**Kick-off: autonomous tracked weeding robot**

Growers of baby leaf salad still weed by hand, because tractors are too heavy for wet beds and too coarse for close rows. We will build a battery-powered, camera-guided robot on two tracks that draws a set of weeding tools through the soil. Plan on 20 a year.

**Crop and ground**
- A crop strip 420 mm wide passes between the running gear. The body clears the soil by 250 mm.
- Mean ground pressure is at most 10 kPa.
- It drives up 15 degree trailer ramps. Its tracks, not its bodywork, meet a 35 mm step first.

**Weeding**
- Eight lanes in one pass, the closest 70 mm apart and the outermost 355 mm off the middle. The grower can re-space them.
- 30 mm deep in tilled soil, at about 25 N of drag per tool and at least 0.4 m/s.
- A tool rides over a 50 mm stone, with no more than 70 N at its tip.
- For turning, all tools rise 180 mm clear of the ground. The rack carries 15 kg.

**Machine**
- For the van: 1.7 m long, 1.2 m wide and 0.9 m high at most, tools raised; 90 kg at most.
- Three hours' work at a mean of 200 W. The battery is changed in the field by hand, without tools.
- Mud, rain and air up to 35 °C; electrics to IP54.
- It works only under supervision. Stops at the side, at the front and by radio each cut the power of tracks and lift.

**Making it**
We are an ordinary farm-machinery builder. We have machining, welding, sheet work, sawing and printing in house or nearby, and regular suppliers of castings, forgings, mouldings, extrusions, rubber, springs, gears, heat treatment, coatings and circuit boards.

# The design

## What the field asks of the drive

I allow 79 kg, the sum of my estimates for the pieces, against a first budget of 70 kg.

- **Weeding:** eight tools at 25 N make 200 N. Rolling at an assumed 0.15 of the weight adds 116 N, so 316 N in all.
- **Ramp:** 79 × 9.81 × sin 15° = 201 N, plus 112 N of rolling, makes 313 N.
- **Lift:** 15 kg at 208 mm from the pivot is 31 N m. The frame, about 8 kg, adds up to 16 N m, and the tool arms, about 4 kg within 0.3 m of the pivot, up to 12. That is 59 N m.

## Keeping the crop strip free

| Choice | Option | At the brief's limits | Verdict |
|---|---|---|---|
| Motors | Beside the sprockets | Each is 215 mm long; they would leave 82 mm between them, down in the crop | Out |
| | In a tube through the body, with a chain down each leg | The strip stays open | Chosen |
| Tools | Rigid tines | Both tracks at peak pull 916 N; 0.42 m below the lift pivot that is 385 N m, against 104 available | Out |
| | Each tine on its own sprung arm | A stone meets about 71 N at most | Chosen |
| Rack | Parallel links | Tools stay upright, but it needs a second set of arms and pivots | Out |
| | One pivot | Tools tilt as they rise, which matters only in the soil | Chosen |
| Hull | Moulded shell | Needs a large mould for 20 a year | Out |
| | Cut sheet on slotted bars | No tooling; a bent wall can be replaced | Chosen |

The floor lies at 308 mm. A stay bar under it ties the track units together, and its screw heads leave 284 mm over the soil. The narrowest place between the tracks, at the tensioners' screws, is 466 mm.

## Tracks and chain drive

The belts are 70 mm wide, with 780 mm between sprocket and idler. Pressure is 775 N / (2 × 780 × 70 mm²) = 7.1 kPa.

Each side has a 150 W gearmotor with 12 N m at 100 rpm. A 15 to 25 tooth chain makes that about 18 N m at 60 rpm after losses. The 12-tooth sprocket moves the belt 480 mm a turn, so:

- speed is 0.48 m/s;
- pull is 18 / 0.0764 = 236 N a side, 471 N together, against 316 N needed;
- the 1 N m motor brake holds 50 N m at the sprocket, or 654 N a side, against 201 N on the ramp.

The drive shaft runs in two 6004 bearings, in housings on the outsides of two 6.35 mm plates, so belt tension never reaches the gearhead. Chain pull does: 12 / 0.0229 = 524 N at rated torque and 961 N at the 22 N m peak, both to be confirmed with its supplier. The chain runs in a closed case packed with grease. An acetal guide takes up its slack.

Two spigoted spacers a side set the plates in line. Draw screws behind the idler tension the belt.

## Lifting, and letting go of stones

A 1,000 N actuator works on a lever of at least 104 mm, which gives 104 N m against 59. It needs 94 of its 100 mm stroke for 45 degrees. Its self-locking screw holds the rack.

In work the drag pushes the rack up with 200 × 0.42 = 84 N m, also within the actuator's rating. If all eight tools trip at once, 8 × 71 × 0.31 = 176 N m, it is overloaded. That stays open: the supplier must state what it holds at standstill, and below about 1,600 N a stronger actuator is needed.

Each arm is pulled down by a 0.97 N/mm spring of 2.25 mm wire, wound without initial tension. Preload is 47 N on a 171 mm lever, or 8 N m. The drag of 25 N makes 25 × 0.43 = 10.8 N m and swings the arm about 5 degrees. At full swing the spring pulls with 146 N and makes about 23 N m, which is about 52 N at the blade, square to the arm. That puts about 455 MPa into the 8 mm stem, hence 42CrMo4 hardened to 44 HRC. The spring's hooks see an estimated 1,300 MPa and need a life test.

The blade is a blunt three-fingered rake. Each tool is one unit on a milled saddle; slackening two screws from above lets it slide along the bar. It is about 51 mm wide, so 70 mm lanes fit.

## Pieces for twenty machines

| Family | Material | Process and what it asks |
|---|---|---|
| Hull, deck, skirts, tower, battery mounts | 5052 aluminium | Laser and folds; few thicknesses, inside radius mostly equal to thickness |
| Track plates | 6061 aluminium | Laser; seats for the bearing housings bored afterwards |
| Spacers, housings, hubs | 6061 aluminium | Turned; related seats in one chucking |
| Shafts, axles, pins | 303 stainless | Turned |
| Rollers, idlers, chain guides | Acetal | Turned or milled |
| Saddles, collars, bar posts | 6061 aluminium | Milled from sawn blocks |
| Lift frame | S235 steel | Laser parts and tube, welded; pivots reamed afterwards, then zinc |
| Track sprockets | S355 steel | Laser |
| Tool arms, crop dividers | 304 stainless | Laser and folds |
| Blades | 420 stainless | Laser, then hardened |
| Hoods, chain cases, vents, junction box | PA12 | Powder printing; no tools |
| Cross members, tool bar | 6063 extrusion | Sawn from stock |

Belts, chains, motors, actuator, bearings, battery, most electronics, switches and sensors are bought.

## Power, cooling and cables

The pack holds 25.6 V × 30 Ah = 768 Wh. It slides in behind a side hatch; six knurled thumb screws hold hatch and pack.

For an assumed 80 W of losses, a 20 m³/h filter fan gives 80 / 6.7 = 12 degrees of rise before sun.

Two stop buttons and the radio stop lie in series on a safety relay. It drops the drive contactor and the lift supply.

The motors' brakes have no hand release of their own. A dead robot would roll only once both chains' joining links are out, and on a ramp it would then run away. So a spring-return switch in the left side, below the isolator, releases both brakes from a fresh pack, and only while held.

Motor cables stay inside the axle tube and hull. The rack's conduit leaves beside the lift pivot, so lifting changes its span by only about 40 mm. The actuator's cable hangs in a loop between the tower's cheeks.

## Building and servicing

Cross members, side plates and the battery tray between them come first, then axle, floor and walls, bedded in sealant. Track units follow, then electronics, lift, bench-built tools, and the dressed deck under four latches.

A belt change needs the outer plate off, but disturbs no pressed bearing.

## Check against the brief

| Target | Verdict |
|---|---|
| Strip 420 mm, body 250 mm | Met: 466 and 284 mm |
| Pressure 10 kPa | Met: 7.1 kPa at the estimated mass |
| Ramp 15° | Met on geometry and pull: 21° at the front loops, 23° at the raised blades; grip to be tested |
| 35 mm step | Met: the belt touches first, 72 mm ahead of the sprocket's axis at a lug and 60 mm between two, against 55 mm for the track plates. The crop divider's lower edge lies at 38 mm, clear of the step; at 30 mm it would stand 64 mm ahead and could touch up to 4 mm before the belt |
| Eight lanes, 70 mm apart, out to 355 mm | Met: tools at 57, 170, 285 and 355 mm to each side |
| Depth 30 mm at 25 N | Tips reach 36 mm below the tracks; to be tested. Firm loam may allow only about 17 mm |
| 0.4 m/s | Met: 0.48 m/s |
| 50 mm stone, 70 N | Height met: the tip can rise to 70 mm. Force not yet shown: over a 50 mm stone the spring is stretched by 139 mm: 0.97 × 139 = 135 N on a 160 mm lever is 21.6 N m, and 21.6 / 0.34 = 64 N straight back. A spring a tenth too stiff makes that 70 N, before the arm's weight, so its drawing must limit the pull at that length and the tip force be measured. Hanging it in the anchor's second hole takes off about 5 N. A 1.5 N/mm spring with the same preload would make 29.6 N m and 87 N |
| Lift 180 mm, rack load 15 kg | Met: 210 mm; 59 of 104 N m |
| 1.7 × 1.2 × 0.9 m | Met: 1.52 × 1.04 × 0.79 m |
| 90 kg | About 79 kg estimated; to be weighed |
| Three hours at 200 W | Met on capacity: 3.8 h. Steady weeding takes 316 × 0.48 = 152 W at the sprockets alone, and 232 W with the assumed 80 W of losses, or 3.3 h from a new pack. So the mean needs testing, and the pack's size checking against it with ageing |
| Battery by hand | Met: thumb screws and a keyed plug; the 175 × 150 mm pack passes a 184 × 162 mm opening |
| 35 °C, IP54 | To be tested |
| Three stops | Met in the circuit; to be tested |

The trade-off I accept:

- The rack can't float. On hard ground at standstill the tines would prop the machine, so they go down only while it rolls, and a current limit stops the lift.

One I can't accept as it stands:

- There is no bumper or scanner, so safety rests on the supervisor. The controller must let the robot reverse only while a key on the remote is held; that function isn't in the model yet. Ahead, protection is missed: pressure-sensitive bumpers before tracks and hull must open the stop circuit, with more give than the stopping distance. That distance has to be measured, and the bumpers' depth and place worked out from it, clear of step and ramp. The model that follows doesn't have them yet, and they hold up its release.

design.py (build123d, millimetres) builds the pieces and their assembly, and ends with product, the parts list, where each made piece names the folder of its shop programs. Part 1 of 4:

FILE: design.py
"""Autonomous tracked weeding robot. +x is the rear (the rack), -y the robot's left."""
from functools import cache
from math import asin, atan2, cos, degrees, hypot, pi, radians, sin, tan

from build123d import *


# Stock thicknesses, threads
T_THIN, T_SHEET, T_PANEL, T_WALL, T_BULKHEAD, T_PLATE, T_SPROCKET, T_BLOCK = 1.52, 1.9, 2.28, 3.04, 4.76, 6.35, 9.53, 16
PITCH = {3: 0.5, 4: 0.7, 5: 0.8, 6: 1, 8: 1.25, 16: 2}
CORE = {3: 2.5, 4: 3.3, 5: 4.2, 6: 5, 8: 6.8, 16: 14}
CLEAR = {3: 3.4, 4: 4.5, 5: 5.5, 6: 6.6, 8: 9}
CLINCH_HOLE, STANDOFF_HOLE = {4: 5.4, 5: 6.4}, {3: 4.2, 5: 7.1}
BLIND_NUT, BLIND_STANDOFF = (7.1, 9.6), 7  # closed-end clinch fasteners: depth of thread, height
PANEL_HOLE = 22.3  # IEC 60947-5-1 cut-out for 22 mm operators
GASKET_FOAM, GASKET_GAP, PAD_FOAM, PAD_GAP = 6, 4, 3, 2  # soft closed-cell EPDM, squeezed by a third
LEAD_IN, THICK_BEND, SIDES = 0.8, 7.5, (-1, 1)

# Body
PROFILE, PROFILE_THREAD = 30, 22  # 30 mm extrusion with 8 mm slots
BODY_Y, WALL_X, FLOOR_Z, WALL_TOP = 177, 306, 310, 581
SKIN_Y, FRONT_X, REAR_X, BELLY_Z = BODY_Y + T_WALL, -WALL_X - T_WALL, WALL_X + T_BULKHEAD, FLOOR_Z - T_PANEL
MEMBER_X = (-WALL_X + PROFILE / 2, 55, WALL_X - PROFILE / 2)
LOW_Z, HIGH_Z = FLOOR_Z + PROFILE / 2, 537
MEMBERS = [(x, z) for z in (LOW_Z, HIGH_Z) for x in MEMBER_X]
PANEL_SCREW_Y, SEAM = 130, 0.7  # room for two powder coats and the sealant at the edges of floor and walls
PANEL_DEVICES = STOP_AT, SELECTOR_AT, RESET_AT, ISOLATOR_AT, CHARGE_AT, LAMP_AT, BRAKE_AT = (-253, 510), (-130, 498), (-87, 498), (-36, 498), (8, 498), (8, 440), (-36, 440)
SIDE_VENT, REAR_VENT, VENT_SIZE, VENT_PORT, VENT_PORT_X, VENT_FOOT = (-259, 421), (-116, 451), (80, 42, 5), 26, 21, 9
HATCH_X, HATCH_Z, HATCH_NOTCH, OPENING_X, OPENING_Z = (65, 299), (314, 523), (281, 335), (82, 266), (339, 501)
HATCH_SCREWS = [(76, 326), (268, 326), (76, 513), (288, 513)]
HATCH_SEAL, SHOULDER_D = 7, 8  # the thumb screws' shoulders set the gap
SHOULDER = GASKET_GAP + T_WALL
LATCH_X, LATCH_Z, LATCH_SLOT_Z = (-160, 175), (532, 546), 567
ELBOW_Y, ELBOW_Z, ELBOW_REACH, ELBOW_RISE, ELBOW_BEND, CONDUIT_THREAD = 85, 500, 85, 30, 28, 25
ELBOW_AT = [(-ELBOW_Y, ELBOW_Z), (ELBOW_Y, 400)]
FRONT_GLAND, REAR_GLAND = (-40, 475), (0, 475)
FAN_AT, OUTLET_AT, FAN_CUT_OUT, FAN_DEPTH = (173, 430), (70, 432), 92, 43  # filter fan in the right side, its outlet filter in the front wall
FAN_GRIP = 3.5  # from flange to barbs, over the coated wall

# Deck
DECK_Z, RIM_Z, DECK_X, DECK_Y = WALL_TOP + GASKET_GAP, 555, (-312, 314), 183
DECK_TOP = DECK_Z + T_WALL
SHIELD_X, SHIELD_Y, SHIELD_RISE = (-300, 8), (-160, 55), 14
SHIELD_POSTS = [(x, y) for x in (-280, -12) for y in (-145, 40)]
BAR_X, BAR_Z, BAR_D, BAR_WALL, BAR_LENGTH, POST_Y, POST_W, POST_SCREW = 170, 693, 28, 2, 790, 50, 48, 15
BOX_AT, BOX_SIZE, BOX_WALL, BOX_SCREW, BOX_GLAND, SOCKET_PITCH, SOCKET_Z = (205, -104), (130, 64, 52), 3, (57, 24), [(6, 12), (38, 12)], 36, 28
GNSS_AT, MODEM_AT, WHIP_AT, MONITOR_AT, POLE_AT, FITTING_AT = (-145, 115), (-262, 82), (-205, 160), (35, 100), (282, 150), (235, -15)
BOX_HOLE, LEAD_HOLE, BOX_LID = 20, 10, 4
STRIP_AT, STRIP_SIZE = (BOX_AT[0], BOX_AT[1] + 22), (72, 12, 16)
CLIPS, CLIP_RISE = [(120, 78), (60, 172), (-120, 172)], 5.5
FOOT_PITCH, MONITOR_POST, MONITOR_CIRCLE = 24, 60, 32
POLE_D, POLE_LENGTH, POLE_SCREW = 30, 148, 11
STALK_Y, STALK_W, STALK_SCREWS, STALK_END, STALK_STOP_Z = 135, 40, (-280, -245), -398, 650

# Front camera
CAMERA_AT, CAMERA_TILT, HOOD_SIZE, HOOD_WALL, HOOD_BOSS = (-386, 647), 40, (95, 110, 140), 2.5, 3
HOOD_PIVOT, HOOD_LOCK, CAMERA_SCREW, CAMERA_BRACKET_SCREW = (-25, 55), 25, 16, 47

# Axle and track frames
AXLE_AT, AXLE_D, AXLE_BORE, AXLE_Y, AXLE_CIRCLE, AXLE_PORT = (-116, 374), 86, 62, 256, 37, 25
AXLE_WALL, AXLE_END, AXLE_PIN = 3, (24, 6), (6, 16, 10)  # welded ends: length, spigot; spring pins: diameter, length, depth
COLLAR_SIZE, COLLAR_SCREW = (122, 106), (49, 41)
MOTOR_LEAD_Y = 6
STAY, STAY_AT = 20, (MEMBER_X[1], BELLY_Z - 10)
FRAME_GAP = 104
INNER_Y = AXLE_Y + T_PLATE
OUTER_Y = INNER_Y + FRAME_GAP
FACE_Y, FRAME_Y = OUTER_Y + T_PLATE, INNER_Y + FRAME_GAP / 2
BELT_Y, CHAIN_Y = INNER_Y + 65, INNER_Y + 13
BELT_W, BELT_PITCH, BELT_PITCHES, BELT_IN, BELT_OUT, WHEEL_Z = 70, 40, 51, 73, 83, 92
SPROCKET_TEETH, SPROCKET_X = 12, -397
WHEELBASE = (BELT_PITCHES - SPROCKET_TEETH) * BELT_PITCH / 2
IDLER_X, TAKE_UP = SPROCKET_X + WHEELBASE, (-25, 15)  # forward to slip the belt on, rearward to tension it
ROLLER_D, WHEEL_W, WHEEL_BORE, GROOVE_W, GROOVE_DEPTH, IDLER_DISH, DISH_CORNER = 64, 64, 22, 31, 14, (23, 52, 24), 2.286
RING_D, RING_SINK, RING_NOSE, RING_GAP = 38, 2.5, 0.7, 0.3  # the axle rings reach into the wheels as greased gap seals
ROLLER_RISE = BELT_IN - ROLLER_D / 2
ROLLERS = [(-205, WHEEL_Z - ROLLER_RISE), (-10, WHEEL_Z - ROLLER_RISE), (185, WHEEL_Z - ROLLER_RISE), (-10, WHEEL_Z + ROLLER_RISE)]
WHEELS = [*ROLLERS, (IDLER_X, WHEEL_Z)]
HOOD_SPACERS = [(-62, 337), (88, 283)]
SPACERS, SPACER_D, SPACER_THREAD, TOMMY_HOLE = [*HOOD_SPACERS, (-10, 215)], 16, 18, 4
LOCATORS, LOCATOR_SPIGOT, WASHER = [(-285, WHEEL_Z), (255, WHEEL_Z)], (12, 5.5), (21, 8.4, 4)  # spacers whose spigots set the two plates in line
LEG_SLOPE, LEG_R, LEG_HOOD_R, LEG_HOOD_RUN, LEG_HOOD_NOSE, RIB_PITCH = 28, 58, 49, 240, 22, 26
WHEEL_BEARING, DRIVE_BEARING, END_PLAY = (12, 32, 10), (20, 42, 12), 1  # 6201-2RS and 6004-2RS; the drive shaft floats between its housings
JOURNAL_D, HOUSING_SEAT = DRIVE_BEARING[0] + 0.01, DRIVE_BEARING[1]
WHEEL_SEAT = WHEEL_BEARING[1] - 0.09  # tight in acetal up to 45 C; hotter, shoulder and axle ring still shut the bearing in
BEARING_SPAN, WHEEL_AXLE_THREAD = WHEEL_W - 2 * RING_SINK, 15
RING_LENGTH = OUTER_Y - BELT_Y - BEARING_SPAN / 2 - RING_GAP
AXLE_SHOULDER = BELT_Y - INNER_Y - BEARING_SPAN / 2 - RING_LENGTH
SPIGOT_D, SPIGOT_LENGTH, HOUSING_D, HOUSING_FLANGE, HOUSING_CIRCLE, HOUSING_RELIEF, BEARING_OUT = 50, 6, 76, 6, 31.5, 1.5, 2
SHAFT_D, SHAFT_BODY, KEY, KEY_Y = 25, FRAME_GAP + 2 * (T_PLATE + BEARING_OUT) - END_PLAY, (8, 7, 56), INNER_Y + 42  # DIN 6885 key
HUB_Y, HUB_D, HUB_LENGTH, HUB_PILOT, HUB_FLANGE, HUB_CIRCLE, HUB_SET = BELT_Y - T_SPROCKET / 2, 70, 21.5, 40, 10, 27.5, -16
MOTOR_D, MOTOR_LENGTH, MOTOR_PILOT, MOTOR_CIRCLE, MOTOR_SHAFT, MOTOR_KEY, MOTOR_KEY_Z = 60, 215, 40, 26, 14, (5, 5, 20), 28
CHAIN_PITCH, CHAIN_ROLLER, CHAIN_PLATE, PINION_TEETH, CHAIN_WHEEL_TEETH, CHAIN_SET = 9.525, 6.35, 8.2, 15, 25, 13  # ISO 606 06B
PINION_HUB, CHAIN_WHEEL_HUB = (34, 25), (57, 28)  # diameter and overall length of the stock sprockets
PINION_R, CHAIN_WHEEL_R = (CHAIN_PITCH / 2 / sin(pi / n) for n in (PINION_TEETH, CHAIN_WHEEL_TEETH))
CHAIN_SPAN = hypot(AXLE_AT[0] - SPROCKET_X, AXLE_AT[1] - WHEEL_Z)
CHAIN_ANGLE = degrees(atan2(AXLE_AT[1] - WHEEL_Z, AXLE_AT[0] - SPROCKET_X))
CHAIN_TAPER = degrees(asin((CHAIN_WHEEL_R - PINION_R) / CHAIN_SPAN))
GUIDE_SIZE, GUIDE_LEAD, GUIDE_KNEE, GUIDE_R, GUIDE_SCREW, GUIDE_POST, GUIDE_ALONG = (76, 22, 19), (14, 12.5), 17, 30, 12, (12, 20, 12), 105
GUIDE_PUSH, GUIDE_TRAVEL = 21, (-3, 35)  # the guide bends the slack run inward; its travel takes up two pitches, 2% of the chain
CASE_R, CASE_DEPTH, CASE_WALL, CASE_SPLIT, CASE_LAP, CASE_EAR = 46, 22, 2.5, 200, 12, (53, 3)  # closed chain case, packed with grease
GUARD_EARS, CAP_EARS = (75, 172), (228, 345)
BEAM_WINDOWS, OUTER_WINDOW, WINDOW_Z = [(-265, -125), (80, 168), (196, 236)], (-92, 52), (68, 118)
TAIL_X, TAIL_Z, JACK_RISE, JACK_BLOCK, JACK_SCREW, JACK_LENGTH, BOSS_W, BOSS_Z = IDLER_X + 47, (70, 123), 11, (16, 40, 18), 12, 80, 20, (-9, 20)  # draw screws, turned from behind
JACK_AT = (TAIL_X - JACK_BLOCK[0] / 2, WHEEL_Z + JACK_RISE)
SKIRT_X, SKIRT_Z, SKIRT_HOLE_X, HANGER_X, HANGER_SECTION, HANGER_Z, HANGER_SCREWS = (-340, 330), (45, 160), 118, (-328, -108, 66, 182, 303), (12, 20), (66, 190), (80, 125)
STRAP_X = HANGER_X[1:-1]  # upright straps divide each skirt into four fields
RAIL_D, RAIL_HOLE, RAIL_Z, RAIL_X = 10, 10.3, 176, (-338, 322)
NOSE_X, NOSE_Z, NOSE_SCREWS = (-505, -380), (122, 238), [(-483, 136), (-453, 136)]
DIVIDER_X, DIVIDER_Z, DIVIDER_SCREW, LOOP_SCREWS = (-570, -505, -447), (38, 98), (-464, 60), [(-485, 84), (-459, 84)]  # the divider clears a 35 mm step
DIVIDER_SWEEP = (54, 78)
LOOP_D, LOOP_FLAT, LOOP_LEG, LOOP_TURN, LOOP_R = 8, 60, 76, 30, 20
NOSE_HALF = FRAME_GAP / 2 + T_PLATE

# Electrics and battery
PILLARS, MOUNT_H = [(x, y) for x in (-252, 15) for y in (-84, 142)], 20
TRAY_Z = FLOOR_Z + PROFILE
PLATE_Z, PLATE_X, PLATE_Y = FLOOR_Z + FRAME_GAP + MOUNT_H, (-272, 33), (-102, 165)
PLATE_TOP = PLATE_Z + T_WALL
UNITS = {"Computer": ((-170, 100), (120, 110, 55)), "Motor driver": ((-48, 92), (100, 130, 45)), "Converter": ((-90, -72), (60, 45, 25)),
         "Safety relay": ((-40, -58), (23, 70, 75)), "Contactor": ((4, -48), (45, 40, 55)), "Fuse holder": ((4, -5), (54, 34, 26)),
         "Precharge resistor": ((-11, -90), (30, 16, 12)), "Radio receiver": ((-200, -84), (60, 30, 22))}
BOARD_AT, BOARD_SIZE, BOARD_SCREW, BOARD_HOLE, BOARD_RISE, GROMMET_HOLE = (-198, -22), (110, 84, 1.6), (50, 37), 3.2, 8, 32
PLUGS = {"supply": (-34, -34), "relay": (4, -34), "lift": (30, -34), "bus": (-34, 35), "selector": (-17, 35), "sensor": (0, 35), "lamp": (17, 35), "beacon": (34, 35)}
BATTERY_AT, BATTERY_SIZE, HOOP_Y, HOOP_W, BATTERY_STOP_Y, BATTERY_STOP_SCREW = ((MEMBER_X[1] + MEMBER_X[2]) / 2, -10), (175, 260, 150), (-90, 70), 25, -159, 25

# Lift; the rack is drawn level, about its pivot
PIVOT_AT, LIFT_NOW, LIFT_LOW, LIFT_HIGH = (428, 380), 15, -10, 35  # the lower the rack, the harder the springs press
LIFT_READY, LIFT_WORK, TOOL_WORK = 6, -3, 5  # blades just above the soil; then about 30 deep in tilled soil, under 25 N of drag each
HITCH_Y, HITCH_SCREW_Y, HITCH_BOLT_Z, PIVOT_BAR_D, SLEEVE_D, SLEEVE_LENGTH, BUSH_D = 140, 158, 385, 20, 12, 8.6, 14
ARM_Y = HITCH_Y + T_WALL + 1.6
TUBE_Y = ARM_Y + T_PLATE + 3
TUBE_AT, TUBE_D, TUBE_WALL, LUG_AT = (100, -8), 22, 2.5, (128, 8)
TOWER_Y, TOWER_SCREW_Y, HEAD_AT, EYE_W, LIFT_PIN_D, ACTUATOR_TUBE = 25, 43, (395, 650), 20, 10, 201
ACTUATOR_MOTOR = (41, 128)  # its motor's offset from the rod, and the motor's end, where the cable leaves
SHELF_RISE, SHELF_X, SHELF_SCREWS, SHELF_DROP = 42, (-42, 150), (-22, 52), 16
TOOL_BAR_AT, RACK_WIDTH, PAD_LENGTH, PAD_SCREW_Y = (208, -12), 1040, 380, 175
LEDGE_DEPTH, LEDGE_ROOT = (11, 32), 4  # the lift arm under the tool bar: depth at tip and knee; radius of its inner corner
END_CAP, END_CAP_PEG = 3, (7.2, 10)  # flush caps over the bar's sawn ends: thickness; ribbed pegs for its core holes
TOOL_BAR_LENGTH = RACK_WIDTH - 2 * END_CAP
BAR_TOP, BAR_BOTTOM, BAR_REAR = TOOL_BAR_AT[1] + PROFILE / 2, TOOL_BAR_AT[1] - PROFILE / 2, TOOL_BAR_AT[0] + PROFILE
BAR_SLOTS = (-PROFILE / 2, PROFILE / 2)
SENSOR_SCREW = 23

# Tools, each about its own pivot
TOOL_Y, TOOL_RISE, TOOL_SWING, KNOB_TOOLS = (-355, -285, -170, -57, 57, 170, 285, 355), 18, 35, (0, 1, 6, 7)
ARM_W, ARM_Z, ARM_X, TOOL_BUSH, TOOL_PIN_D, TOOL_PIN_THREAD, CLOSE_HOLE, KEY_HOLE = 32, (-10, 14), (-10, 3, 184), 13, 10, 9, 6.2, 12
ARM_ROOM = ARM_W - 2 * T_THIN
TOOL_PIN_PLAY = 0.15  # the acetal bushes close by their interference when pressed in, and further when warm and wet
SADDLE_TOP, SADDLE_LEG, PLATE_SCREWS = 9, (49, -71), [(40, -23), (40, -62)]
PLATE_FACE = -T_BLOCK / 2 - T_BULKHEAD
STEM_X, STEM_D, STEM_TOP, STEM_RUNS, STEM_BENDS, STEM_FLAT = 60, 8, 30, (89, 273, 58), ((-14, 30), (59, 16)), 40
STEM_LAND, STEM_STOP = (0.4, 55), 85  # depth and length of the depth screw's flat; where the second run meets its stop post
CLAMP_X, CLAMP_SECTION, CLAMP_SCREWS, STEM_HOLE, DEPTH_SCREW = (41, 93), (25, 16), (47, 86), 8.2, 20
WEB_Z = ARM_Z[1] - T_THIN
CLAMP_Z = WEB_Z - CLAMP_SECTION[1] / 2
# Tension spring, EN 10270-1 DH, 0.97 N/mm, no initial tension: 47 N and 8 N m on the arm at rest, 146 N and 23 N m at full swing, with 1300 MPa in its hooks. The stem yields at 63 N m.
SPOOL_AT, SPRING_LEAN, SPRING_D, SPRING_WIRE, SPRING_COILS = (172, 2), 7, 20, 2.25, 48
SPRING_STRETCH = (48, 38, 28)  # one for each hole of the anchor; it hangs in the first
SPOOL_D, SPOOL_W, SPOOL_GROOVE, SPRING_POST, ANCHOR_BOLT = 11, ARM_ROOM - 0.2, (8.4, 2.65), (17, 9), (138, -58)
SPRING_FREE = (SPRING_COILS + 1) * SPRING_WIRE + 2 * (SPRING_D - 2 * SPRING_WIRE)  # inside its hooks
HOOK_REACH = (SPOOL_D + SPRING_WIRE) / 2
SPRING_LENGTH = SPRING_FREE + SPRING_STRETCH[0] - SPOOL_GROOVE[0] - 2 * HOOK_REACH  # between spool and post
BLADE_SIZE, BLADE_HOLES, BLADE_SET, FINGER_ROOT, FINGER_W = (100, 45), (11, 29), 0.5, 14, (8, 3.5)  # three blunt fingers that rake; their width at root and tip


# ---------------------------------------------------------------- drawing aids
def polar(centre, r, angle):
    return (centre[0] + r * cos(radians(angle)), centre[1] + r * sin(radians(angle)))


def ring_of(centre, r, count, first=0):
    return [polar(centre, r, first + 360 * k / count) for k in range(count)]


def corners(x, y):
    return [(a * x, b * y) for a in SIDES for b in SIDES]


def crown(centre, r, a, b):
    """The corner that rounds to radius r about centre, between the normals a and b."""
    return (*polar(centre, r / cos(radians(a - b) / 2), (a + b) / 2), r)


def outline(*points):
    """A face through corners (x, y) or (x, y, radius)."""
    spots, ends, edges = [Vector(p[0], p[1]) for p in points], [], []
    for k, p in enumerate(points):
        here, r = spots[k], p[2] if len(p) > 2 else 0
        a, b = (spots[k - 1] - here).normalized(), (spots[(k + 1) % len(spots)] - here).normalized()
        half = radians(a.get_angle(b)) / 2
        ends.append((here + a * (r / tan(half)), here + (a + b).normalized() * (r / sin(half) - r), here + b * (r / tan(half))) if r else (here, None, here))
    for (first, middle, last), following in zip(ends, ends[1:] + ends[:1]):
        if middle is not None:
            edges.append(Edge.make_three_point_arc(first, middle, last))
        if (following[0] - last).length > 1e-6:
            edges.append(Edge.make_line(last, following[0]))
    face = Face(Wire(edges))
    return face if face.normal_at().Z > 0 else -face


def panel(xs, ys, r=0):
    return outline((xs[0], ys[0], r), (xs[1], ys[0], r), (xs[1], ys[1], r), (xs[0], ys[1], r))


def folded(t, *points, inside=None):
    """The section of a sheet whose one skin runs through the points, the metal to the left; the inside radius is t unless given."""
    r = inside or t
    spots = [Vector(*p) for p in points]
    lefts = [Vector(0, 0, 1).cross(b - a).normalized() for a, b in zip(spots, spots[1:])]
    near, far = [], []
    for k, p in enumerate(spots):
        a, b = lefts[max(k - 1, 0)], lefts[min(k, len(lefts) - 1)]
        turn, q = a.cross(b).Z, p + (a + b) * (t / (1 + a.dot(b)))
        radii = (0, 0) if abs(turn) < 1e-9 else (r + t, r) if turn > 0 else (r, r + t)
        near.append((p.X, p.Y, radii[0]))
        far.append((q.X, q.Y, radii[1]))
    return outline(*near, *far[::-1])


def facing(point, way, x_dir=None):
    return Location(Plane(point, x_dir or ((0, 1, 0) if abs(Vector(way).X) > 0.9 else (1, 0, 0)), way))


def holes(points, d):
    """Round holes in the sketch that is open."""
    with Locations(*points):
        Circle(d / 2, mode=Mode.SUBTRACT)


def drill(places, d, depth):
    with Locations(*places):
        Cylinder(d / 2, depth, align=(Align.CENTER, Align.CENTER, Align.MAX), mode=Mode.SUBTRACT)


def tap_drill_depth(m, depth):
    return depth + 3 * PITCH[m]


def tap(places, m, depth):
    """Blind threads, with the tap drill's run-out and point."""
    drill(places, m, depth)
    drill(places, CORE[m], tap_drill_depth(m, depth))
    with Locations(*[p * Pos(0, 0, -tap_drill_depth(m, depth)) * Rot(180, 0, 0) for p in places]):
        Cone(CORE[m] / 2, 0, 0.3 * CORE[m], align=(Align.CENTER, Align.CENTER, Align.MIN), mode=Mode.SUBTRACT)


def spin(*profile):
    """Revolves (radius, z) corners about z."""
    revolve(Plane.XZ * outline(*profile), Axis.Z)


def block(xs, ys, zs, r=0, mode=Mode.ADD):
    extrude(Pos(0, 0, zs[0]) * panel(xs, ys, r), zs[1] - zs[0], dir=(0, 0, 1), mode=mode)


def rod(d, z0, z1, at=(0, 0), mode=Mode.ADD):
    with Locations((*at, (z0 + z1) / 2)):
        Cylinder(d / 2, abs(z1 - z0), mode=mode)


def hexagon(flats, z0, z1, mode=Mode.ADD):
    extrude(Pos(0, 0, z0) * outline(*ring_of((0, 0), flats / 3 ** 0.5, 6)), z1 - z0, dir=(0, 0, 1), mode=mode)


def span(size):
    return (-size / 2, size / 2)


UP, DOWN, REARWARD, FORWARD, LEFT, RIGHT = (0, 0, 1), (0, 0, -1), (1, 0, 0), (-1, 0, 0), (0, -1, 0), (0, 1, 0)


def both_ends(length):
    return [facing((0, 0, 0), DOWN), facing((0, 0, length), UP)]


# ---------------------------------------------------------------- body
def slotted_section(cells):
    """Extrusion of one or two 30 mm cells, with 8 mm slots."""
    half = PROFILE / 2
    centres = [(PROFILE * (k - (cells - 1) / 2), 0) for k in range(cells)]
    slot = [(4.1, 1), (4.1, -2.5), (8.25, -2.5), (8.25, -5.4), (4.6, -9)]
    mouths = [Pos(x, s * half) * Rot(0, 0, 90 - 90 * s) for x, _ in centres for s in SIDES] + [Pos(s * half * cells, 0) * Rot(0, 0, -90 * s) for s in SIDES]
    with BuildSketch() as section:
        RectangleRounded(PROFILE * cells, PROFILE, 2)
        with Locations(*mouths):
            add(outline(*slot, *[(-x, y) for x, y in slot[::-1]]), mode=Mode.SUBTRACT)
        holes(centres, CORE[8])
        if cells == 2:
            add(outline((-9, -4.6), (-4.5, -9), (-4.5, -12.5), (4.5, -12.5), (4.5, -9), (9, -4.6), (9, 4.6), (4.5, 9), (4.5, 12.5), (-4.5, 12.5), (-4.5, 9), (-9, 4.6)), mode=Mode.SUBTRACT)
    return section.sketch


def make_cross_member():
    section = slotted_section(1)
    with BuildPart() as part:
        extrude(section, 2 * BODY_Y)
        drill(both_ends(2 * BODY_Y), 8, PROFILE_THREAD)
    return part.part


def vent_holes(at):
    holes([(at[0] + s * VENT_PORT_X, at[1]) for s in SIDES], VENT_PORT)
    holes([at], CLINCH_HOLE[5])


def fan_cut_out(at):
    with Locations(at):
        RectangleRounded(FAN_CUT_OUT, FAN_CUT_OUT, 2, mode=Mode.SUBTRACT)


def side_blank():
    with BuildSketch() as blank:
        add(panel((FRONT_X, REAR_X), (BELLY_Z, WALL_TOP), 2))
        holes(MEMBERS, CLEAR[8])
        holes([AXLE_AT], AXLE_D + 1)
        holes([(AXLE_AT[0] + x, AXLE_AT[1] + z) for x, z in corners(*COLLAR_SCREW)], CLEAR[6])
        holes([(x, z) for x in LATCH_X for z in LATCH_Z], CLINCH_HOLE[4])
    return blank.sketch


def make_right_side_plate():
    blank = side_blank()
    with BuildPart() as part:
        with BuildSketch():
            add(blank)
            fan_cut_out(FAN_AT)
        extrude(amount=T_WALL / 2, both=True)
    return part.part


def make_left_side_plate():
    blank = side_blank()
    with BuildPart() as part:
        with BuildSketch():
            add(blank)
            add(panel(OPENING_X, OPENING_Z, 4), mode=Mode.SUBTRACT)
            holes(HATCH_SCREWS, CLINCH_HOLE[5])
            holes(PANEL_DEVICES, PANEL_HOLE)
            vent_holes(SIDE_VENT)
        extrude(amount=T_WALL / 2, both=True)
    return part.part


def make_front_wall():
    with BuildPart() as part:
        with BuildSketch():
            add(panel(span(2 * (BODY_Y - SEAM)), (BELLY_Z, WALL_TOP), 2))
            holes([(s * PANEL_SCREW_Y, z) for s in SIDES for z in (LOW_Z, HIGH_Z)] + [(s * CAMERA_BRACKET_SCREW, HIGH_Z) for s in SIDES], CLEAR[6])
            holes([FRONT_GLAND], 16.3)
            fan_cut_out(OUTLET_AT)
        extrude(amount=T_WALL)
    return part.part


def make_rear_wall():
    with BuildPart() as part:
        with BuildSketch():
            add(panel(span(2 * (BODY_Y - SEAM)), (BELLY_Z, WALL_TOP), 2))
            holes([(s * y, z) for s in SIDES for y, z in ((PANEL_SCREW_Y, HIGH_Z), (TOWER_SCREW_Y, HIGH_Z), (TOWER_SCREW_Y, LOW_Z), (HITCH_SCREW_Y, LOW_Z), (HITCH_SCREW_Y, HITCH_BOLT_Z))], CLEAR[6])
            holes(ELBOW_AT, CONDUIT_THREAD + 0.4)
            holes([REAR_GLAND], 16.3)
            vent_holes(REAR_VENT)
        extrude(amount=T_BULKHEAD)
    return part.part


def make_floor():
    with BuildPart() as part:
        with BuildSketch():
            RectangleRounded(2 * (WALL_X - SEAM), 2 * (BODY_Y - SEAM), 4)
            holes([(x, s * PANEL_SCREW_Y) for x in MEMBER_X for s in SIDES], CLEAR[6])
            holes(PILLARS, CLEAR[8])
        extrude(amount=T_PANEL)
    return part.part


def make_hatch():
    (x0, x1), (z0, z1), (nx, nz) = HATCH_X, HATCH_Z, HATCH_NOTCH
    with BuildPart() as part:
        with BuildSketch():
            add(outline((x0, z0, 4), (nx, z0, 3), (nx, nz, 8), (x1, nz, 3), (x1, z1, 4), (x0, z1, 4)))
            holes(HATCH_SCREWS, SHOULDER_D + 0.8)
        extrude(amount=T_WALL)
    return part.part


def make_hatch_gasket():
    with BuildPart() as part:
        with BuildSketch():
            add(panel(*[(a - HATCH_SEAL, b + HATCH_SEAL) for a, b in (OPENING_X, OPENING_Z)], 4 + HATCH_SEAL))
            add(panel(OPENING_X, OPENING_Z, 4), mode=Mode.SUBTRACT)
        extrude(amount=GASKET_FOAM)
    return part.part


def make_vent():
    length, height, proud = VENT_SIZE
    with BuildPart() as part:
        with BuildSketch():
            SlotOverall(length, height)
        extrude(amount=proud)
        fillet(part.edges().group_by(Axis.Z)[-1], 2)
        for s in SIDES:
            rod(VENT_PORT - 0.6, -PAD_GAP - 2.5, 0, (s * VENT_PORT_X, 0))
            rod(VENT_PORT - 4, -PAD_GAP - 2.5, 2, (s * VENT_PORT_X, 0), Mode.SUBTRACT)
        with BuildSketch():
            with Locations(*[(s * VENT_PORT_X, 0) for s in SIDES]):
                with GridLocations(0, 5, 1, 3):
                    SlotOverall(18, 2.5)
        extrude(amount=proud, mode=Mode.SUBTRACT)
        rod(VENT_FOOT, -PAD_GAP, 0)  # limits the gasket's squeeze
        drill([facing((0, 0, proud), UP)], CLEAR[5], proud + PAD_GAP)
    return part.part


def make_vent_gasket():
    with BuildPart() as part:
        with BuildSketch():
            SlotOverall(*VENT_SIZE[:2])
            holes([(s * VENT_PORT_X, 0) for s in SIDES], VENT_PORT)
            holes([(0, 0)], VENT_FOOT + 0.4)
        extrude(amount=PAD_FOAM)
    return part.part


AXLE_HALF = AXLE_Y - AXLE_END[0]


def make_axle_tube():
    with BuildPart() as part:
        with BuildSketch():
            Circle(AXLE_D / 2)
            Circle(AXLE_D / 2 - AXLE_WALL, mode=Mode.SUBTRACT)
        extrude(amount=AXLE_HALF, both=True)
        drill([facing((0, AXLE_D / 2, 0), RIGHT)], AXLE_PORT, AXLE_D / 2)  # way out for the motor cables
    return part.part


def make_axle_end():  # welded into the tube, the seam dressed flush
    (length, spigot), r, bore, seat = AXLE_END, AXLE_D / 2, AXLE_BORE / 2, AXLE_D / 2 - AXLE_WALL - 0.15
    with BuildPart() as part:
        spin((bore, -length - spigot), (seat - LEAD_IN, -length - spigot), (seat, LEAD_IN - length - spigot), (seat, -length), (r, -length), (r, -0.5), (r - 0.5, 0), (bore + 0.5, 0), (bore, -0.5))
        tap([Pos(*p) for p in ring_of((0, 0), AXLE_CIRCLE, 6)], 6, 16)
        drill([Pos(*p) for p in ring_of((0, 0), AXLE_CIRCLE, 2, 90)], AXLE_PIN[0], AXLE_PIN[2] + 2)
    return part.part


def make_axle_collar():
    with BuildPart() as part:
        with BuildSketch():
            RectangleRounded(*COLLAR_SIZE, 8)
            Circle(AXLE_D / 2 + 0.2, mode=Mode.SUBTRACT)
        extrude(amount=T_BLOCK)
        chamfer(part.edges().filter_by(lambda e: e.is_closed), LEAD_IN)
        drill([facing((x, y, T_BLOCK), UP) for x, y in corners(*COLLAR_SCREW)], 6, T_BLOCK)
        drill([facing((0, COLLAR_SIZE[1] / 2, T_BLOCK / 2), RIGHT)], 6, 15)
    return part.part


def make_stay_bar():
    with BuildPart() as part:
        block(span(STAY), span(STAY), (0, 2 * AXLE_Y))
        tap(both_ends(2 * AXLE_Y), 8, SPACER_THREAD)
        drill([facing((0, STAY / 2, AXLE_Y + s * PANEL_SCREW_Y), RIGHT) for s in SIDES], CLEAR[6], STAY)
    return part.part


# ---------------------------------------------------------------- deck
def feet(at):
    return [(at[0] + s * FOOT_PITCH, at[1]) for s in SIDES]


def box_screws():
    return [(BOX_AT[0] + x, BOX_AT[1] + y) for x, y in corners(*BOX_SCREW)]


def fitting_screws():
    return [*box_screws(), *feet(STRIP_AT), *feet(GNSS_AT), *feet(MODEM_AT), *ring_of(POLE_AT, POLE_SCREW, 2), *ring_of(MONITOR_AT, MONITOR_CIRCLE, 3)]


def make_deck():
    (x0, x1), t, drop, relief = DECK_X, T_WALL, RIM_Z - DECK_Z, T_WALL + 1
    with BuildPart() as part:
        with BuildSketch(Plane.XZ):
            add(folded(t, (x0, drop), (x0, 0), (x1, 0), (x1, drop)))
        extrude(amount=DECK_Y - relief, both=True)
        with BuildSketch(Plane.YZ.offset(x0 + relief)):
            add(folded(t, (-DECK_Y, drop), (-DECK_Y, 0), (DECK_Y, 0), (DECK_Y, drop)))
        extrude(amount=x1 - x0 - 2 * relief)
        with BuildSketch(Plane.XZ):
            with Locations(*[(x, LATCH_SLOT_Z - DECK_Z) for x in LATCH_X]):
                RectangleRounded(16, 6, 1)
        extrude(amount=DECK_Y + t, both=True, mode=Mode.SUBTRACT)
        for points, d in ((SHIELD_POSTS, STANDOFF_HOLE[5]), ([(BAR_X + x, y) for x, y in corners(POST_SCREW, POST_Y)], CLEAR[6]),
                          (fitting_screws(), CLEAR[4]),
                          ([(x, STALK_Y) for x in STALK_SCREWS], CLINCH_HOLE[5]), ([GNSS_AT, MODEM_AT, POLE_AT], LEAD_HOLE), ([WHIP_AT], 16.3),
                          ([BOX_AT], BOX_HOLE), ([FITTING_AT], CONDUIT_THREAD + 0.4)):
            drill([facing((*p, t), UP) for p in points], d, t)
    return part.part


def make_deck_gasket():
    with BuildPart() as part:
        with BuildSketch():
            add(panel((FRONT_X - 0.5, REAR_X + 0.5), span(2 * SKIN_Y + 1), 1))
            add(panel((FRONT_X + 8, REAR_X - 9), span(2 * SKIN_Y - 14), 3), mode=Mode.SUBTRACT)
        extrude(amount=GASKET_FOAM)
    return part.part


def make_sun_shield():
    with BuildPart() as part:
        with BuildSketch():
            add(panel(SHIELD_X, SHIELD_Y, 10))
            add(panel((-185, -28), (-142, -114), 8), mode=Mode.SUBTRACT)
            holes(SHIELD_POSTS, CLEAR[5])
        extrude(amount=T_SHEET)
    return part.part


def make_bar_post():
    rise = BAR_Z - DECK_TOP
    with BuildPart() as part:
        with BuildSketch():
            add(outline((-POST_W / 2, 0), (POST_W / 2, 0), (POST_W / 2, rise + POST_W / 2, 14), (-POST_W / 2, rise + POST_W / 2, 14)))
            holes([(0, rise)], BAR_D + 0.5)
        extrude(amount=T_BLOCK)
        chamfer(part.edges().filter_by(lambda e: e.is_closed), LEAD_IN)
        tap([facing((s * POST_SCREW, 0, T_BLOCK / 2), LEFT) for s in SIDES], 6, 12)
        drill([facing((0, rise + POST_W / 2, T_BLOCK / 2), RIGHT)], 6, 15)
    return part.part


def make_cross_bar():
    with BuildPart() as part:
        with BuildSketch():
            Circle(BAR_D / 2)
            Circle(BAR_D / 2 - BAR_WALL, mode=Mode.SUBTRACT)
        extrude(amount=BAR_LENGTH / 2, both=True)
    return part.part


BOX_SEAT = BOX_SIZE[2] - BOX_LID


def make_junction_box():
    (length, width, _), rim = BOX_SIZE, BOX_SEAT - PAD_GAP
    with BuildPart() as part:
        block(span(length), span(width), (PAD_GAP, rim), 7)
        block(span(length - 2 * BOX_WALL), span(width - 2 * BOX_WALL), (0, rim), 4, Mode.SUBTRACT)
        for p in corners(*BOX_SCREW):
            for low, high in ((PAD_GAP, 12), (rim - 10, rim)):
                rod(12, low, high, p)
            for low, high in ((0, PAD_GAP), (rim, BOX_SEAT)):
                rod(8, low, high, p)  # feet that limit the gaskets' squeeze
        drill([facing((*p, z), way) for p in corners(*BOX_SCREW) for z, way in ((0, DOWN), (BOX_SEAT, UP))], 5, 10)
        drill([facing((k * SOCKET_PITCH, -width / 2, SOCKET_Z), LEFT) for k in (-1, 0, 1)], PANEL_HOLE + 0.2, BOX_WALL)
    return part.part


def make_box_lid():
    length, width, _ = BOX_SIZE
    with BuildPart() as part:
        block(span(length), span(width), (0, BOX_LID), 7)
        fillet(part.edges().group_by(Axis.Z)[-1], 2)
        drill([facing((*p, BOX_LID), UP) for p in corners(*BOX_SCREW)], CLEAR[4], BOX_LID)
        drill([facing((*p, BOX_LID), UP) for p in BOX_GLAND], 16.5, BOX_LID)
    return part.part


def make_box_gasket():
    length, width, _ = BOX_SIZE
    with BuildPart() as part:
        with BuildSketch():
            RectangleRounded(length + 1, width + 1, 7.5)
            RectangleRounded(length - 7, width - 7, 3.5, mode=Mode.SUBTRACT)
        extrude(amount=PAD_FOAM)
    return part.part


def make_beacon_pole():
    with BuildPart() as part:
        with BuildSketch():
            Circle(POLE_D / 2)
            Circle(CORE[16] / 2, mode=Mode.SUBTRACT)
        extrude(amount=POLE_LENGTH)
        drill(both_ends(POLE_LENGTH)[1:], 16, 16)
        tap([facing((*p, 0), DOWN) for p in ring_of((0, 0), POLE_SCREW, 2)], 4, 10)
    return part.part


def make_stop_stalk():
    with BuildPart() as part:
        with BuildSketch(Plane.XZ):
            add(folded(T_BULKHEAD, (STALK_END, STALK_STOP_Z - DECK_TOP + 24), (STALK_END, 24), (DECK_X[0], 0), (STALK_SCREWS[1] + 12, 0), inside=THICK_BEND))
        extrude(amount=STALK_W / 2, both=True)
        drill([facing((x, 0, T_BULKHEAD), UP) for x in STALK_SCREWS], CLEAR[5], T_BULKHEAD)
        drill([facing((STALK_END, 0, STALK_STOP_Z - DECK_TOP), FORWARD)], PANEL_HOLE, T_BULKHEAD)
    return part.part


# ---------------------------------------------------------------- front camera
CAMERA = facing((CAMERA_AT[0], 0, CAMERA_AT[1]), (-cos(radians(CAMERA_TILT)), 0, -sin(radians(CAMERA_TILT))), (-sin(radians(CAMERA_TILT)), 0, cos(radians(CAMERA_TILT))))
HOOD_SCREWS = [HOOD_PIVOT, (HOOD_PIVOT[0], HOOD_PIVOT[1] - HOOD_LOCK)]
HOOD_Y = HOOD_SIZE[1] / 2 + HOOD_BOSS


def make_camera_hood():
    height, width, length = HOOD_SIZE
    with BuildPart() as part:
        block(span(height), span(width), (0, length), 12)
        fillet(part.edges().group_by(Axis.Z)[0], 5)
        for z in range(74, length, 20):
            block(span(height + 5), span(width + 5), (z, z + 6), 14.5)
        block(span(height - 2 * HOOD_WALL), span(width - 2 * HOOD_WALL), (4, length), 12 - HOOD_WALL, Mode.SUBTRACT)
        seats = [facing((x, s * HOOD_Y, z), (0, s, 0)) for s in SIDES for x, z in HOOD_SCREWS]
        with Locations(*seats):
            Cylinder(8, 11, align=(Align.CENTER, Align.CENTER, Align.MAX))
        drill(seats, 6, 11)
        drill([facing((0, s * CAMERA_SCREW, 0), DOWN) for s in SIDES], CLEAR[4], 4)
        drill([facing((0, 0, 0), DOWN)], 12, 4)
    return part.part


def make_camera_bracket():
    t, y = T_PANEL, HOOD_Y + T_PANEL
    pivot = (CAMERA * Pos(HOOD_PIVOT[0], 0, HOOD_PIVOT[1])).position
    x, z = pivot.X - FRONT_X, pivot.Z - HIGH_Z
    with BuildPart() as part:
        with BuildSketch():
            add(folded(t, (x - 20, -y), (0, -y), (0, y), (x - 20, y)))
        extrude(amount=120, both=True)
        with BuildSketch(Plane.XZ):
            add(outline((0, -30), (0, 14), (-16, 14, 6), (x + 40, z + 2, 10), (x + 30, z + 38, 14), (x - 14, z + 34, 12), (x - 14, z - 10, 12), (-18, -30, 10)))
            holes([(x, z)], CLEAR[5])
            with Locations((x, z)):
                SlotArc(Edge.make_circle(HOOD_LOCK, start_angle=CAMERA_TILT - 15, end_angle=CAMERA_TILT + 35), CLEAR[5], mode=Mode.SUBTRACT)
        extrude(amount=y, both=True, mode=Mode.INTERSECT)
        drill([facing((0, s * CAMERA_BRACKET_SCREW, 0), REARWARD) for s in SIDES], CLEAR[6], t)
    return part.part


# ---------------------------------------------------------------- track units
SPROCKET_AT = (SPROCKET_X, WHEEL_Z)
RUN_ANGLE = CHAIN_ANGLE - CHAIN_TAPER
GUIDE_RISE = CHAIN_PLATE / 2 + GUIDE_SIZE[1] / 2
GUIDE_AT = polar(polar(SPROCKET_AT, CHAIN_WHEEL_R - GUIDE_PUSH + GUIDE_RISE, RUN_ANGLE + 90), GUIDE_ALONG, RUN_ANGLE)
GUIDE_SCREWS = [polar(GUIDE_AT, s * GUIDE_SCREW, RUN_ANGLE) for s in SIDES]
GUARD_SCREWS, CAP_SCREWS = ([polar(polar(SPROCKET_AT, along, CHAIN_ANGLE), s * CASE_EAR[0], CHAIN_ANGLE + 90) for along in ears for s in SIDES] for ears in (GUARD_EARS, CAP_EARS))
HOUSING_SCREWS = ring_of(SPROCKET_AT, HOUSING_CIRCLE, 4, 45)
JACK_SCREWS = [(JACK_AT[0], JACK_AT[1] + s * JACK_SCREW) for s in SIDES]
MOTOR_SCREWS, AXLE_SCREWS, AXLE_PINS = ring_of(AXLE_AT, MOTOR_CIRCLE, 4, 45), ring_of(AXLE_AT, AXLE_CIRCLE, 6), ring_of(AXLE_AT, AXLE_CIRCLE, 2, 90)
SKIRT_SCREWS = [(x, z) for x in HANGER_X for z in HANGER_SCREWS]
BEAM_THREADS = [*HOUSING_SCREWS, *JACK_SCREWS, *NOSE_SCREWS, *LOOP_SCREWS, DIVIDER_SCREW]
BEAM = [(-500, 150, 8), (-500, DIVIDER_SWEEP[0] + 2, 8), (DIVIDER_X[2] - 3, 34, 20), (312, 34, 10), (332, TAIL_Z[0], 10), (TAIL_X, TAIL_Z[0], 12), (TAIL_X, TAIL_Z[1], 4), (332, TAIL_Z[1], 10), (312, 138, 10)]


def beam_holes():
    holes([SPROCKET_AT], SPIGOT_D)
    holes(ROLLERS, CLEAR[6])
    holes(SPACERS, CLEAR[8])
    holes(LOCATORS, LOCATOR_SPIGOT[0])
    holes(BEAM_THREADS, 5)
    for xs in BEAM_WINDOWS:
        add(panel(xs, WINDOW_Z, 12), mode=Mode.SUBTRACT)
    with Locations((IDLER_X + sum(TAKE_UP) / 2, WHEEL_Z)):
        SlotCenterToCenter(TAKE_UP[1] - TAKE_UP[0], CLEAR[6], mode=Mode.SUBTRACT)


def make_inner_track_plate():
    top = polar(AXLE_AT, LEG_R, 90 - LEG_SLOPE)
    with BuildPart() as part:
        with BuildSketch():
            add(outline(*BEAM, (28, 138, 15), (28, 215, 30), (116, 268, 12), (*polar(top, 236, -LEG_SLOPE), 12), crown(AXLE_AT, LEG_R, 90 - LEG_SLOPE, CHAIN_ANGLE + 90), (-423, 150, 25)))
            add(outline((-258, 146, 8), (-40, 146, 12), (-40, 240, 20), (-95, 310, 15)), mode=Mode.SUBTRACT)  # clear of the chain case, which the plate closes
            beam_holes()
            holes([AXLE_AT], MOTOR_PILOT + 0.2)
            holes(MOTOR_SCREWS, CLEAR[5])
            holes(AXLE_SCREWS, CLEAR[6])
            holes([STAY_AT], CLEAR[8])
            holes(AXLE_PINS, AXLE_PIN[0] + 0.2)
            holes(GUARD_SCREWS + CAP_SCREWS, 4)
            with Locations(*[polar(p, sum(GUIDE_TRAVEL) / 2, RUN_ANGLE - 90) for p in GUIDE_SCREWS]):
                SlotCenterToCenter(GUIDE_TRAVEL[1] - GUIDE_TRAVEL[0], CLEAR[6], rotation=RUN_ANGLE + 90, mode=Mode.SUBTRACT)
        extrude(amount=T_PLATE / 2, both=True)
    return part.part


def make_outer_track_plate():
    with BuildPart() as part:
        with BuildSketch():
            add(outline(*BEAM, (108, 138, 15), (108, 300, 16), (5, 296, 30), crown(AXLE_AT, 26, 45, 200), (-62, 138, 15), (-345, 138, 20), (-360, 150, 20)))
            beam_holes()
            add(panel(OUTER_WINDOW, WINDOW_Z, 12), mode=Mode.SUBTRACT)
            holes([AXLE_AT], 22)
            holes(SKIRT_SCREWS, 5)
        extrude(amount=T_PLATE / 2, both=True)
    return part.part


def tommy_hole(z):
    """A cross hole for a bar that holds the piece while its screws are turned."""
    drill([facing((SPACER_D / 2, 0, z), REARWARD)], TOMMY_HOLE, SPACER_D)


def make_frame_spacer():
    r = SPACER_D / 2
    with BuildPart() as part:
        spin((0, 0), (r - 0.5, 0), (r, 0.5), (r, FRAME_GAP - 0.5), (r - 0.5, FRAME_GAP), (0, FRAME_GAP))
        tap(both_ends(FRAME_GAP), 8, SPACER_THREAD)
        tommy_hole(FRAME_GAP / 2)
    return part.part


def make_locating_spacer():
    r, seat, end = SPACER_D / 2, LOCATOR_SPIGOT[0] / 2 - 0.025, FRAME_GAP / 2 + LOCATOR_SPIGOT[1]
    half = [(0, end), (seat - 0.6, end), (seat, end - 0.6), (seat, FRAME_GAP / 2), (r, FRAME_GAP / 2)]
    with BuildPart() as part:
        spin(*half, *[(a, -z) for a, z in half[::-1]])
        tap([facing((0, 0, end), UP), facing((0, 0, -end), DOWN)], 8, SPACER_THREAD + 2)
        tommy_hole(0)
    return part.part


def make_leg_hood():
    normal, front, r, wall = 90 - LEG_SLOPE, CHAIN_ANGLE + 90, LEG_HOOD_R, 3
    start, nose = polar((0, 0), r, normal), Pos(*polar((0, 0), r, front)) * Rot(0, 0, front)
    eyes = [(x - AXLE_AT[0], z - AXLE_AT[1]) for x, z in HOOD_SPACERS]
    ribs = [nose * Pos(wall, LEG_HOOD_NOSE - 7), *[Pos(*polar((0, 0), r + wall, a)) * Rot(0, 0, a) for a in (122, 92)]] + [Pos(*polar(polar(start, wall, normal), s, -LEG_SLOPE)) * Rot(0, 0, normal) for s in range(0, LEG_HOOD_RUN, RIB_PITCH)]
    with BuildPart() as part:
        with BuildSketch():
            Circle(r + wall)
            Circle(r, mode=Mode.SUBTRACT)
            add(outline((0, 0), polar((0, 0), 90, normal), polar((0, 0), 90, front)), mode=Mode.INTERSECT)
            with Locations(nose):
                Rectangle(wall, LEG_HOOD_NOSE, align=Align.MIN)
            with Locations(Pos(*start) * Rot(0, 0, -LEG_SLOPE)):
                Rectangle(LEG_HOOD_RUN, wall, align=Align.MIN)
            with Locations(*ribs):
                add(outline((-1, -5), (9, -3.5, 1.5), (9, 3.5, 1.5), (-1, 5)))
            for eye in eyes:
                reach = r + 1 - eye[0] * cos(radians(normal)) - eye[1] * sin(radians(normal))
                with Locations(Pos(*eye) * Rot(0, 0, normal)):
                    Circle(SPACER_D / 2 + 3.3)
                    Rectangle(reach, wall, align=(Align.MIN, Align.CENTER))
            holes(eyes, SPACER_D + 0.6)
        extrude(amount=FRAME_GAP / 2 - 0.4, both=True)
    return part.part


def wheel_section(r):
    w, seat, recess, mouth = WHEEL_W / 2, WHEEL_SEAT / 2, RING_D / 2 + RING_GAP, BEARING_SPAN / 2
    floor = mouth - WHEEL_BEARING[2]
    half = [(r - GROOVE_DEPTH, GROOVE_W / 2), (r, GROOVE_W / 2), (r, w - 1), (r - 1, w), (recess, w), (recess, mouth), (seat + 0.5, mouth), (seat, mouth - 0.5), (seat, floor), (WHEEL_BORE / 2, floor)]
    return [*half, *[(a, -z) for a, z in half[::-1]]]


def make_track_roller():
    with BuildPart() as part:
        spin(*wheel_section(ROLLER_D / 2))
    return part.part


def make_idler_wheel():
    (hub, rim, depth), w = IDLER_DISH, WHEEL_W / 2
    with BuildPart() as part:
        spin(*wheel_section(BELT_IN))
        for s in SIDES:  # dished on both sides of a closed web, which can't catch a finger
            revolve(Plane.XZ * outline((hub, s * w), (hub, s * (w - depth), DISH_CORNER), (rim, s * (w - depth), DISH_CORNER), (rim, s * w)), Axis.Z, mode=Mode.SUBTRACT)
    return part.part


def make_wheel_axle():
    r, seat = SPACER_D / 2, WHEEL_BEARING[0] / 2 - 0.01
    with BuildPart() as part:
        spin((0, 0), (r - 0.5, 0), (r, 0.5), (r, AXLE_SHOULDER), (seat, AXLE_SHOULDER), (seat, FRAME_GAP - 0.5), (seat - 0.5, FRAME_GAP), (0, FRAME_GAP))
        tap(both_ends(FRAME_GAP), 6, WHEEL_AXLE_THREAD)
        tommy_hole(AXLE_SHOULDER - TOMMY_HOLE)
    return part.part


def sleeve(outside, bore, length):
    with BuildPart() as part:
        spin((bore / 2, 0), (outside / 2, 0), (outside / 2, length - 0.4), (outside / 2 - 0.4, length), (bore / 2, length))
    return part.part


AXLE_RING = (SPACER_D, WHEEL_BEARING[0] + 0.2, RING_NOSE, RING_D, RING_LENGTH - RING_NOSE)
MUD_WASHER = (HOUSING_SEAT - 2 * RING_GAP, SHAFT_D - 0.08, SPIGOT_LENGTH)
EYE_SPACER = (16, 10.3, TOWER_Y - EYE_W / 2 - 0.4)


def make_axle_ring():  # its nose bears on the inner ring alone
    return top_hat(*AXLE_RING)


def make_mud_washer():  # turns with the drive shaft in the housing's mouth, as a greased gap seal ahead of the bearing's own
    return sleeve(*MUD_WASHER)

def make_tension_boss():
    thick = JACK_BLOCK[2]
    with BuildPart() as part:
        block(span(BOSS_W), BOSS_Z, span(thick))
        drill([facing((0, 0, thick / 2), UP)], CLEAR[6], thick)
        drill([facing((BOSS_W / 2, JACK_RISE, 0), REARWARD)], 8, BOSS_W)
    return part.part


def make_tension_block():
    x, y, z = JACK_BLOCK
    with BuildPart() as part:
        block(span(x), span(y), (0, z))
        drill([facing((0, s * JACK_SCREW, z), UP) for s in SIDES], CLEAR[5], z)
        drill([facing((x / 2, 0, z / 2), REARWARD)], CLEAR[8], x)
    return part.part


def make_bearing_housing():  # slides over the bearing by hand
    seat, floor, r, spigot = HOUSING_SEAT / 2, BEARING_OUT + DRIVE_BEARING[2], HOUSING_D / 2, SPIGOT_D / 2 - 0.03
    with BuildPart() as part:
        spin((0, floor + HOUSING_RELIEF), (18, floor + HOUSING_RELIEF), (18, floor), (seat, floor), (seat, 0.8 - SPIGOT_LENGTH), (seat + 0.8, -SPIGOT_LENGTH), (spigot - 0.5, -SPIGOT_LENGTH), (spigot, 0.5 - SPIGOT_LENGTH),
             (spigot, 0), (r, 0), (r, HOUSING_FLANGE - 0.5), (r - 0.5, HOUSING_FLANGE), (25, HOUSING_FLANGE), (25, floor + 3.5), (24, floor + 4.5), (0, floor + 4.5))
        drill([facing((*p, HOUSING_FLANGE), UP) for p in ring_of((0, 0), HOUSING_CIRCLE, 4, 45)], CLEAR[5], HOUSING_FLANGE)
    return part.part


SHAFT_Y = AXLE_Y - BEARING_OUT + END_PLAY / 2


def keyseat_depth(key):
    return key[1] / 2 + 0.5


def keyseat(d, key, z):
    """A closed keyseat toward +x in a shaft along z."""
    (width, _, length), depth = key, keyseat_depth(key)
    extrude(Plane((d / 2 - depth, 0, z), (0, 0, 1), (1, 0, 0)) * panel(span(length), span(width), width / 2), depth, dir=REARWARD, mode=Mode.SUBTRACT)


def keyway_top(d, key):
    return d / 2 + key[1] / 2 - 0.2


def make_drive_shaft():
    r, seat, wide = SHAFT_D / 2 - 0.015, JOURNAL_D / 2, DRIVE_BEARING[2]
    with BuildPart() as part:
        spin((0, -wide), (seat - 0.8, -wide), (seat, 0.8 - wide), (seat, 0), (r - 0.6, 0), (r, 1.5), (r, SHAFT_BODY - 1.5), (r - 0.6, SHAFT_BODY), (seat, SHAFT_BODY),
             (seat, SHAFT_BODY + wide - 0.8), (seat - 0.8, SHAFT_BODY + wide), (0, SHAFT_BODY + wide))
        keyseat(SHAFT_D, KEY, KEY_Y - SHAFT_Y)
    return part.part


def make_sprocket_hub():
    r, pilot, end = SHAFT_D / 2, HUB_PILOT / 2 - 0.1, T_SPROCKET + 1.47
    with BuildPart() as part:
        spin((r, 0.5 - HUB_LENGTH), (r + 0.5, -HUB_LENGTH), (23, -HUB_LENGTH), (23.5, 0.5 - HUB_LENGTH), (23.5, -HUB_FLANGE), (HUB_D / 2, -HUB_FLANGE), (HUB_D / 2, 0), (pilot, 0), (pilot, end - 0.8), (pilot - 0.8, end), (r + 0.5, end), (r, end - 0.5))
        block((0, keyway_top(SHAFT_D, KEY)), span(KEY[0]), (-HUB_LENGTH, end), mode=Mode.SUBTRACT)
        drill([facing((*p, 0), UP) for p in ring_of((0, 0), HUB_CIRCLE, 4, 45)], 6, HUB_FLANGE)
        drill([facing((23.5, 0, HUB_SET), REARWARD)], 6, 10)
    return part.part


def make_track_sprocket():
    with BuildPart() as part:
        with BuildSketch():
            Circle(BELT_IN)
            with PolarLocations(0, SPROCKET_TEETH):
                add(outline((BELT_IN - 3, -10.5), (BELT_OUT - 1, -5.5, 3), (BELT_OUT - 1, 5.5, 3), (BELT_IN - 3, 10.5)))
            holes([(0, 0)], HUB_PILOT)
            holes(ring_of((0, 0), HUB_CIRCLE, 4, 45), CLEAR[6])
            holes(ring_of((0, 0), 50, 8, 22.5), 28)
        extrude(amount=T_SPROCKET)
    return part.part


def make_chain_guide():
    x, y, (lead_in, rise) = GUIDE_SIZE[0] / 2, GUIDE_SIZE[1] / 2, GUIDE_LEAD
    with BuildPart() as part:
        with BuildSketch():
            add(outline((-x, y, 3), (-x, rise - y, 3), (lead_in - x, -y, GUIDE_R), (x - lead_in, -y, GUIDE_R), (x, rise - y, 3), (x, y, 3)))
            holes([(s * GUIDE_SCREW, 0) for s in SIDES], GUIDE_POST[0])
        extrude(amount=GUIDE_SIZE[2] / 2, both=True)
    return part.part


def make_guide_post():
    r, length = GUIDE_POST[0] / 2 + 0.045, GUIDE_POST[1]
    with BuildPart() as part:
        spin((0, 0), (r - 0.5, 0), (r, 0.5), (r, length), (0, length))
        tap(both_ends(length)[:1], 6, GUIDE_POST[2])
    return part.part


def make_guide_cover():  # closes the guide's slots at every setting
    with BuildPart() as part:
        with BuildSketch():
            RectangleRounded(2 * (GUIDE_SCREW + 8), 2 * (GUIDE_TRAVEL[1] - GUIDE_TRAVEL[0] + 5), 4)
            holes([(s * GUIDE_SCREW, 0) for s in SIDES], CLEAR[6])
        extrude(amount=T_THIN)
    return part.part


def case_room(round_end, open_end, grow, mode=Mode.ADD):
    """The chain case's room between two places on the line of centres, grown by so much."""
    r, way = CASE_R + grow, 1 if open_end > round_end else -1
    back = round_end - way * r
    extrude(outline((open_end, -r), (back, -r, r), (back, r, r), (open_end, r)), CASE_DEPTH + grow, dir=UP, mode=mode)


def case_ears(places):
    reach, thick = CASE_EAR
    for x in places:
        block((x - 7, x + 7), span(2 * reach + 9), (0, thick), 4)
    drill([facing((x, s * reach, thick), UP) for x in places for s in SIDES], CLEAR[4], thick)


def make_chain_guard():  # the lower half of the chain case; its collar is a gap seal on the chain wheel's hub
    bore = CHAIN_WHEEL_HUB[0] + 1.6
    with BuildPart() as part:
        case_ears(GUARD_EARS)
        case_room(0, CASE_SPLIT, CASE_WALL)
        rod(bore + 2 * CASE_WALL, CASE_DEPTH, CASE_DEPTH + 12)
        case_room(0, CASE_SPLIT, 0, Mode.SUBTRACT)
        rod(bore, 0, CASE_DEPTH + 12, mode=Mode.SUBTRACT)
    return part.part


def make_chain_cap():  # the upper half laps over the lower, and comes off alone for the chain's joining link
    dome, top, play = PINION_HUB[0] + 5, CASE_DEPTH + 16, 0.4
    r, deep = CASE_R + CASE_WALL + play, CASE_DEPTH + CASE_WALL + play
    with BuildPart() as part:
        case_ears(CAP_EARS)
        case_room(CHAIN_SPAN, CASE_SPLIT, CASE_WALL)
        block((CASE_SPLIT - CASE_LAP, CASE_SPLIT + 4), span(2 * (r + CASE_WALL)), (0, deep + CASE_WALL))
        rod(dome + 2 * CASE_WALL, CASE_DEPTH, top + CASE_WALL, (CHAIN_SPAN, 0))
        case_room(CHAIN_SPAN, CASE_SPLIT, 0, Mode.SUBTRACT)
        block((CASE_SPLIT - CASE_LAP, CASE_SPLIT + 1), span(2 * r), (0, deep), mode=Mode.SUBTRACT)
        rod(dome, 0, top, (CHAIN_SPAN, 0), Mode.SUBTRACT)
    return part.part


def make_skirt():
    with BuildPart() as part:
        with BuildSketch():
            add(panel(SKIRT_X, SKIRT_Z, 4))
            holes(SKIRT_SCREWS, CLEAR[5])
            holes([(SKIRT_HOLE_X, 118)], 16)
        extrude(amount=T_SHEET / 2, both=True)
    return part.part


def make_skirt_strap():
    with BuildPart() as part:
        with BuildSketch():
            add(panel(span(HANGER_SECTION[0]), SKIRT_Z, 2))
            holes([(0, z) for z in HANGER_SCREWS], CLEAR[5])
        extrude(amount=T_THIN / 2, both=True)
    return part.part


def make_skirt_hanger():
    x, y = HANGER_SECTION
    with BuildPart() as part:
        block(span(x), span(y), HANGER_Z)
        drill([facing((0, y / 2, z), RIGHT) for z in HANGER_SCREWS], CLEAR[5], y)
        drill([facing((x / 2, 0, RAIL_Z), REARWARD)], RAIL_HOLE, x)
        drill([facing((0, 0, HANGER_Z[1]), UP)], 5, HANGER_Z[1] - RAIL_Z)
    return part.part


def make_guard_rail():
    with BuildPart() as part:
        with BuildSketch():
            Circle(RAIL_D / 2)
        extrude(amount=RAIL_X[1] - RAIL_X[0])
    return part.part
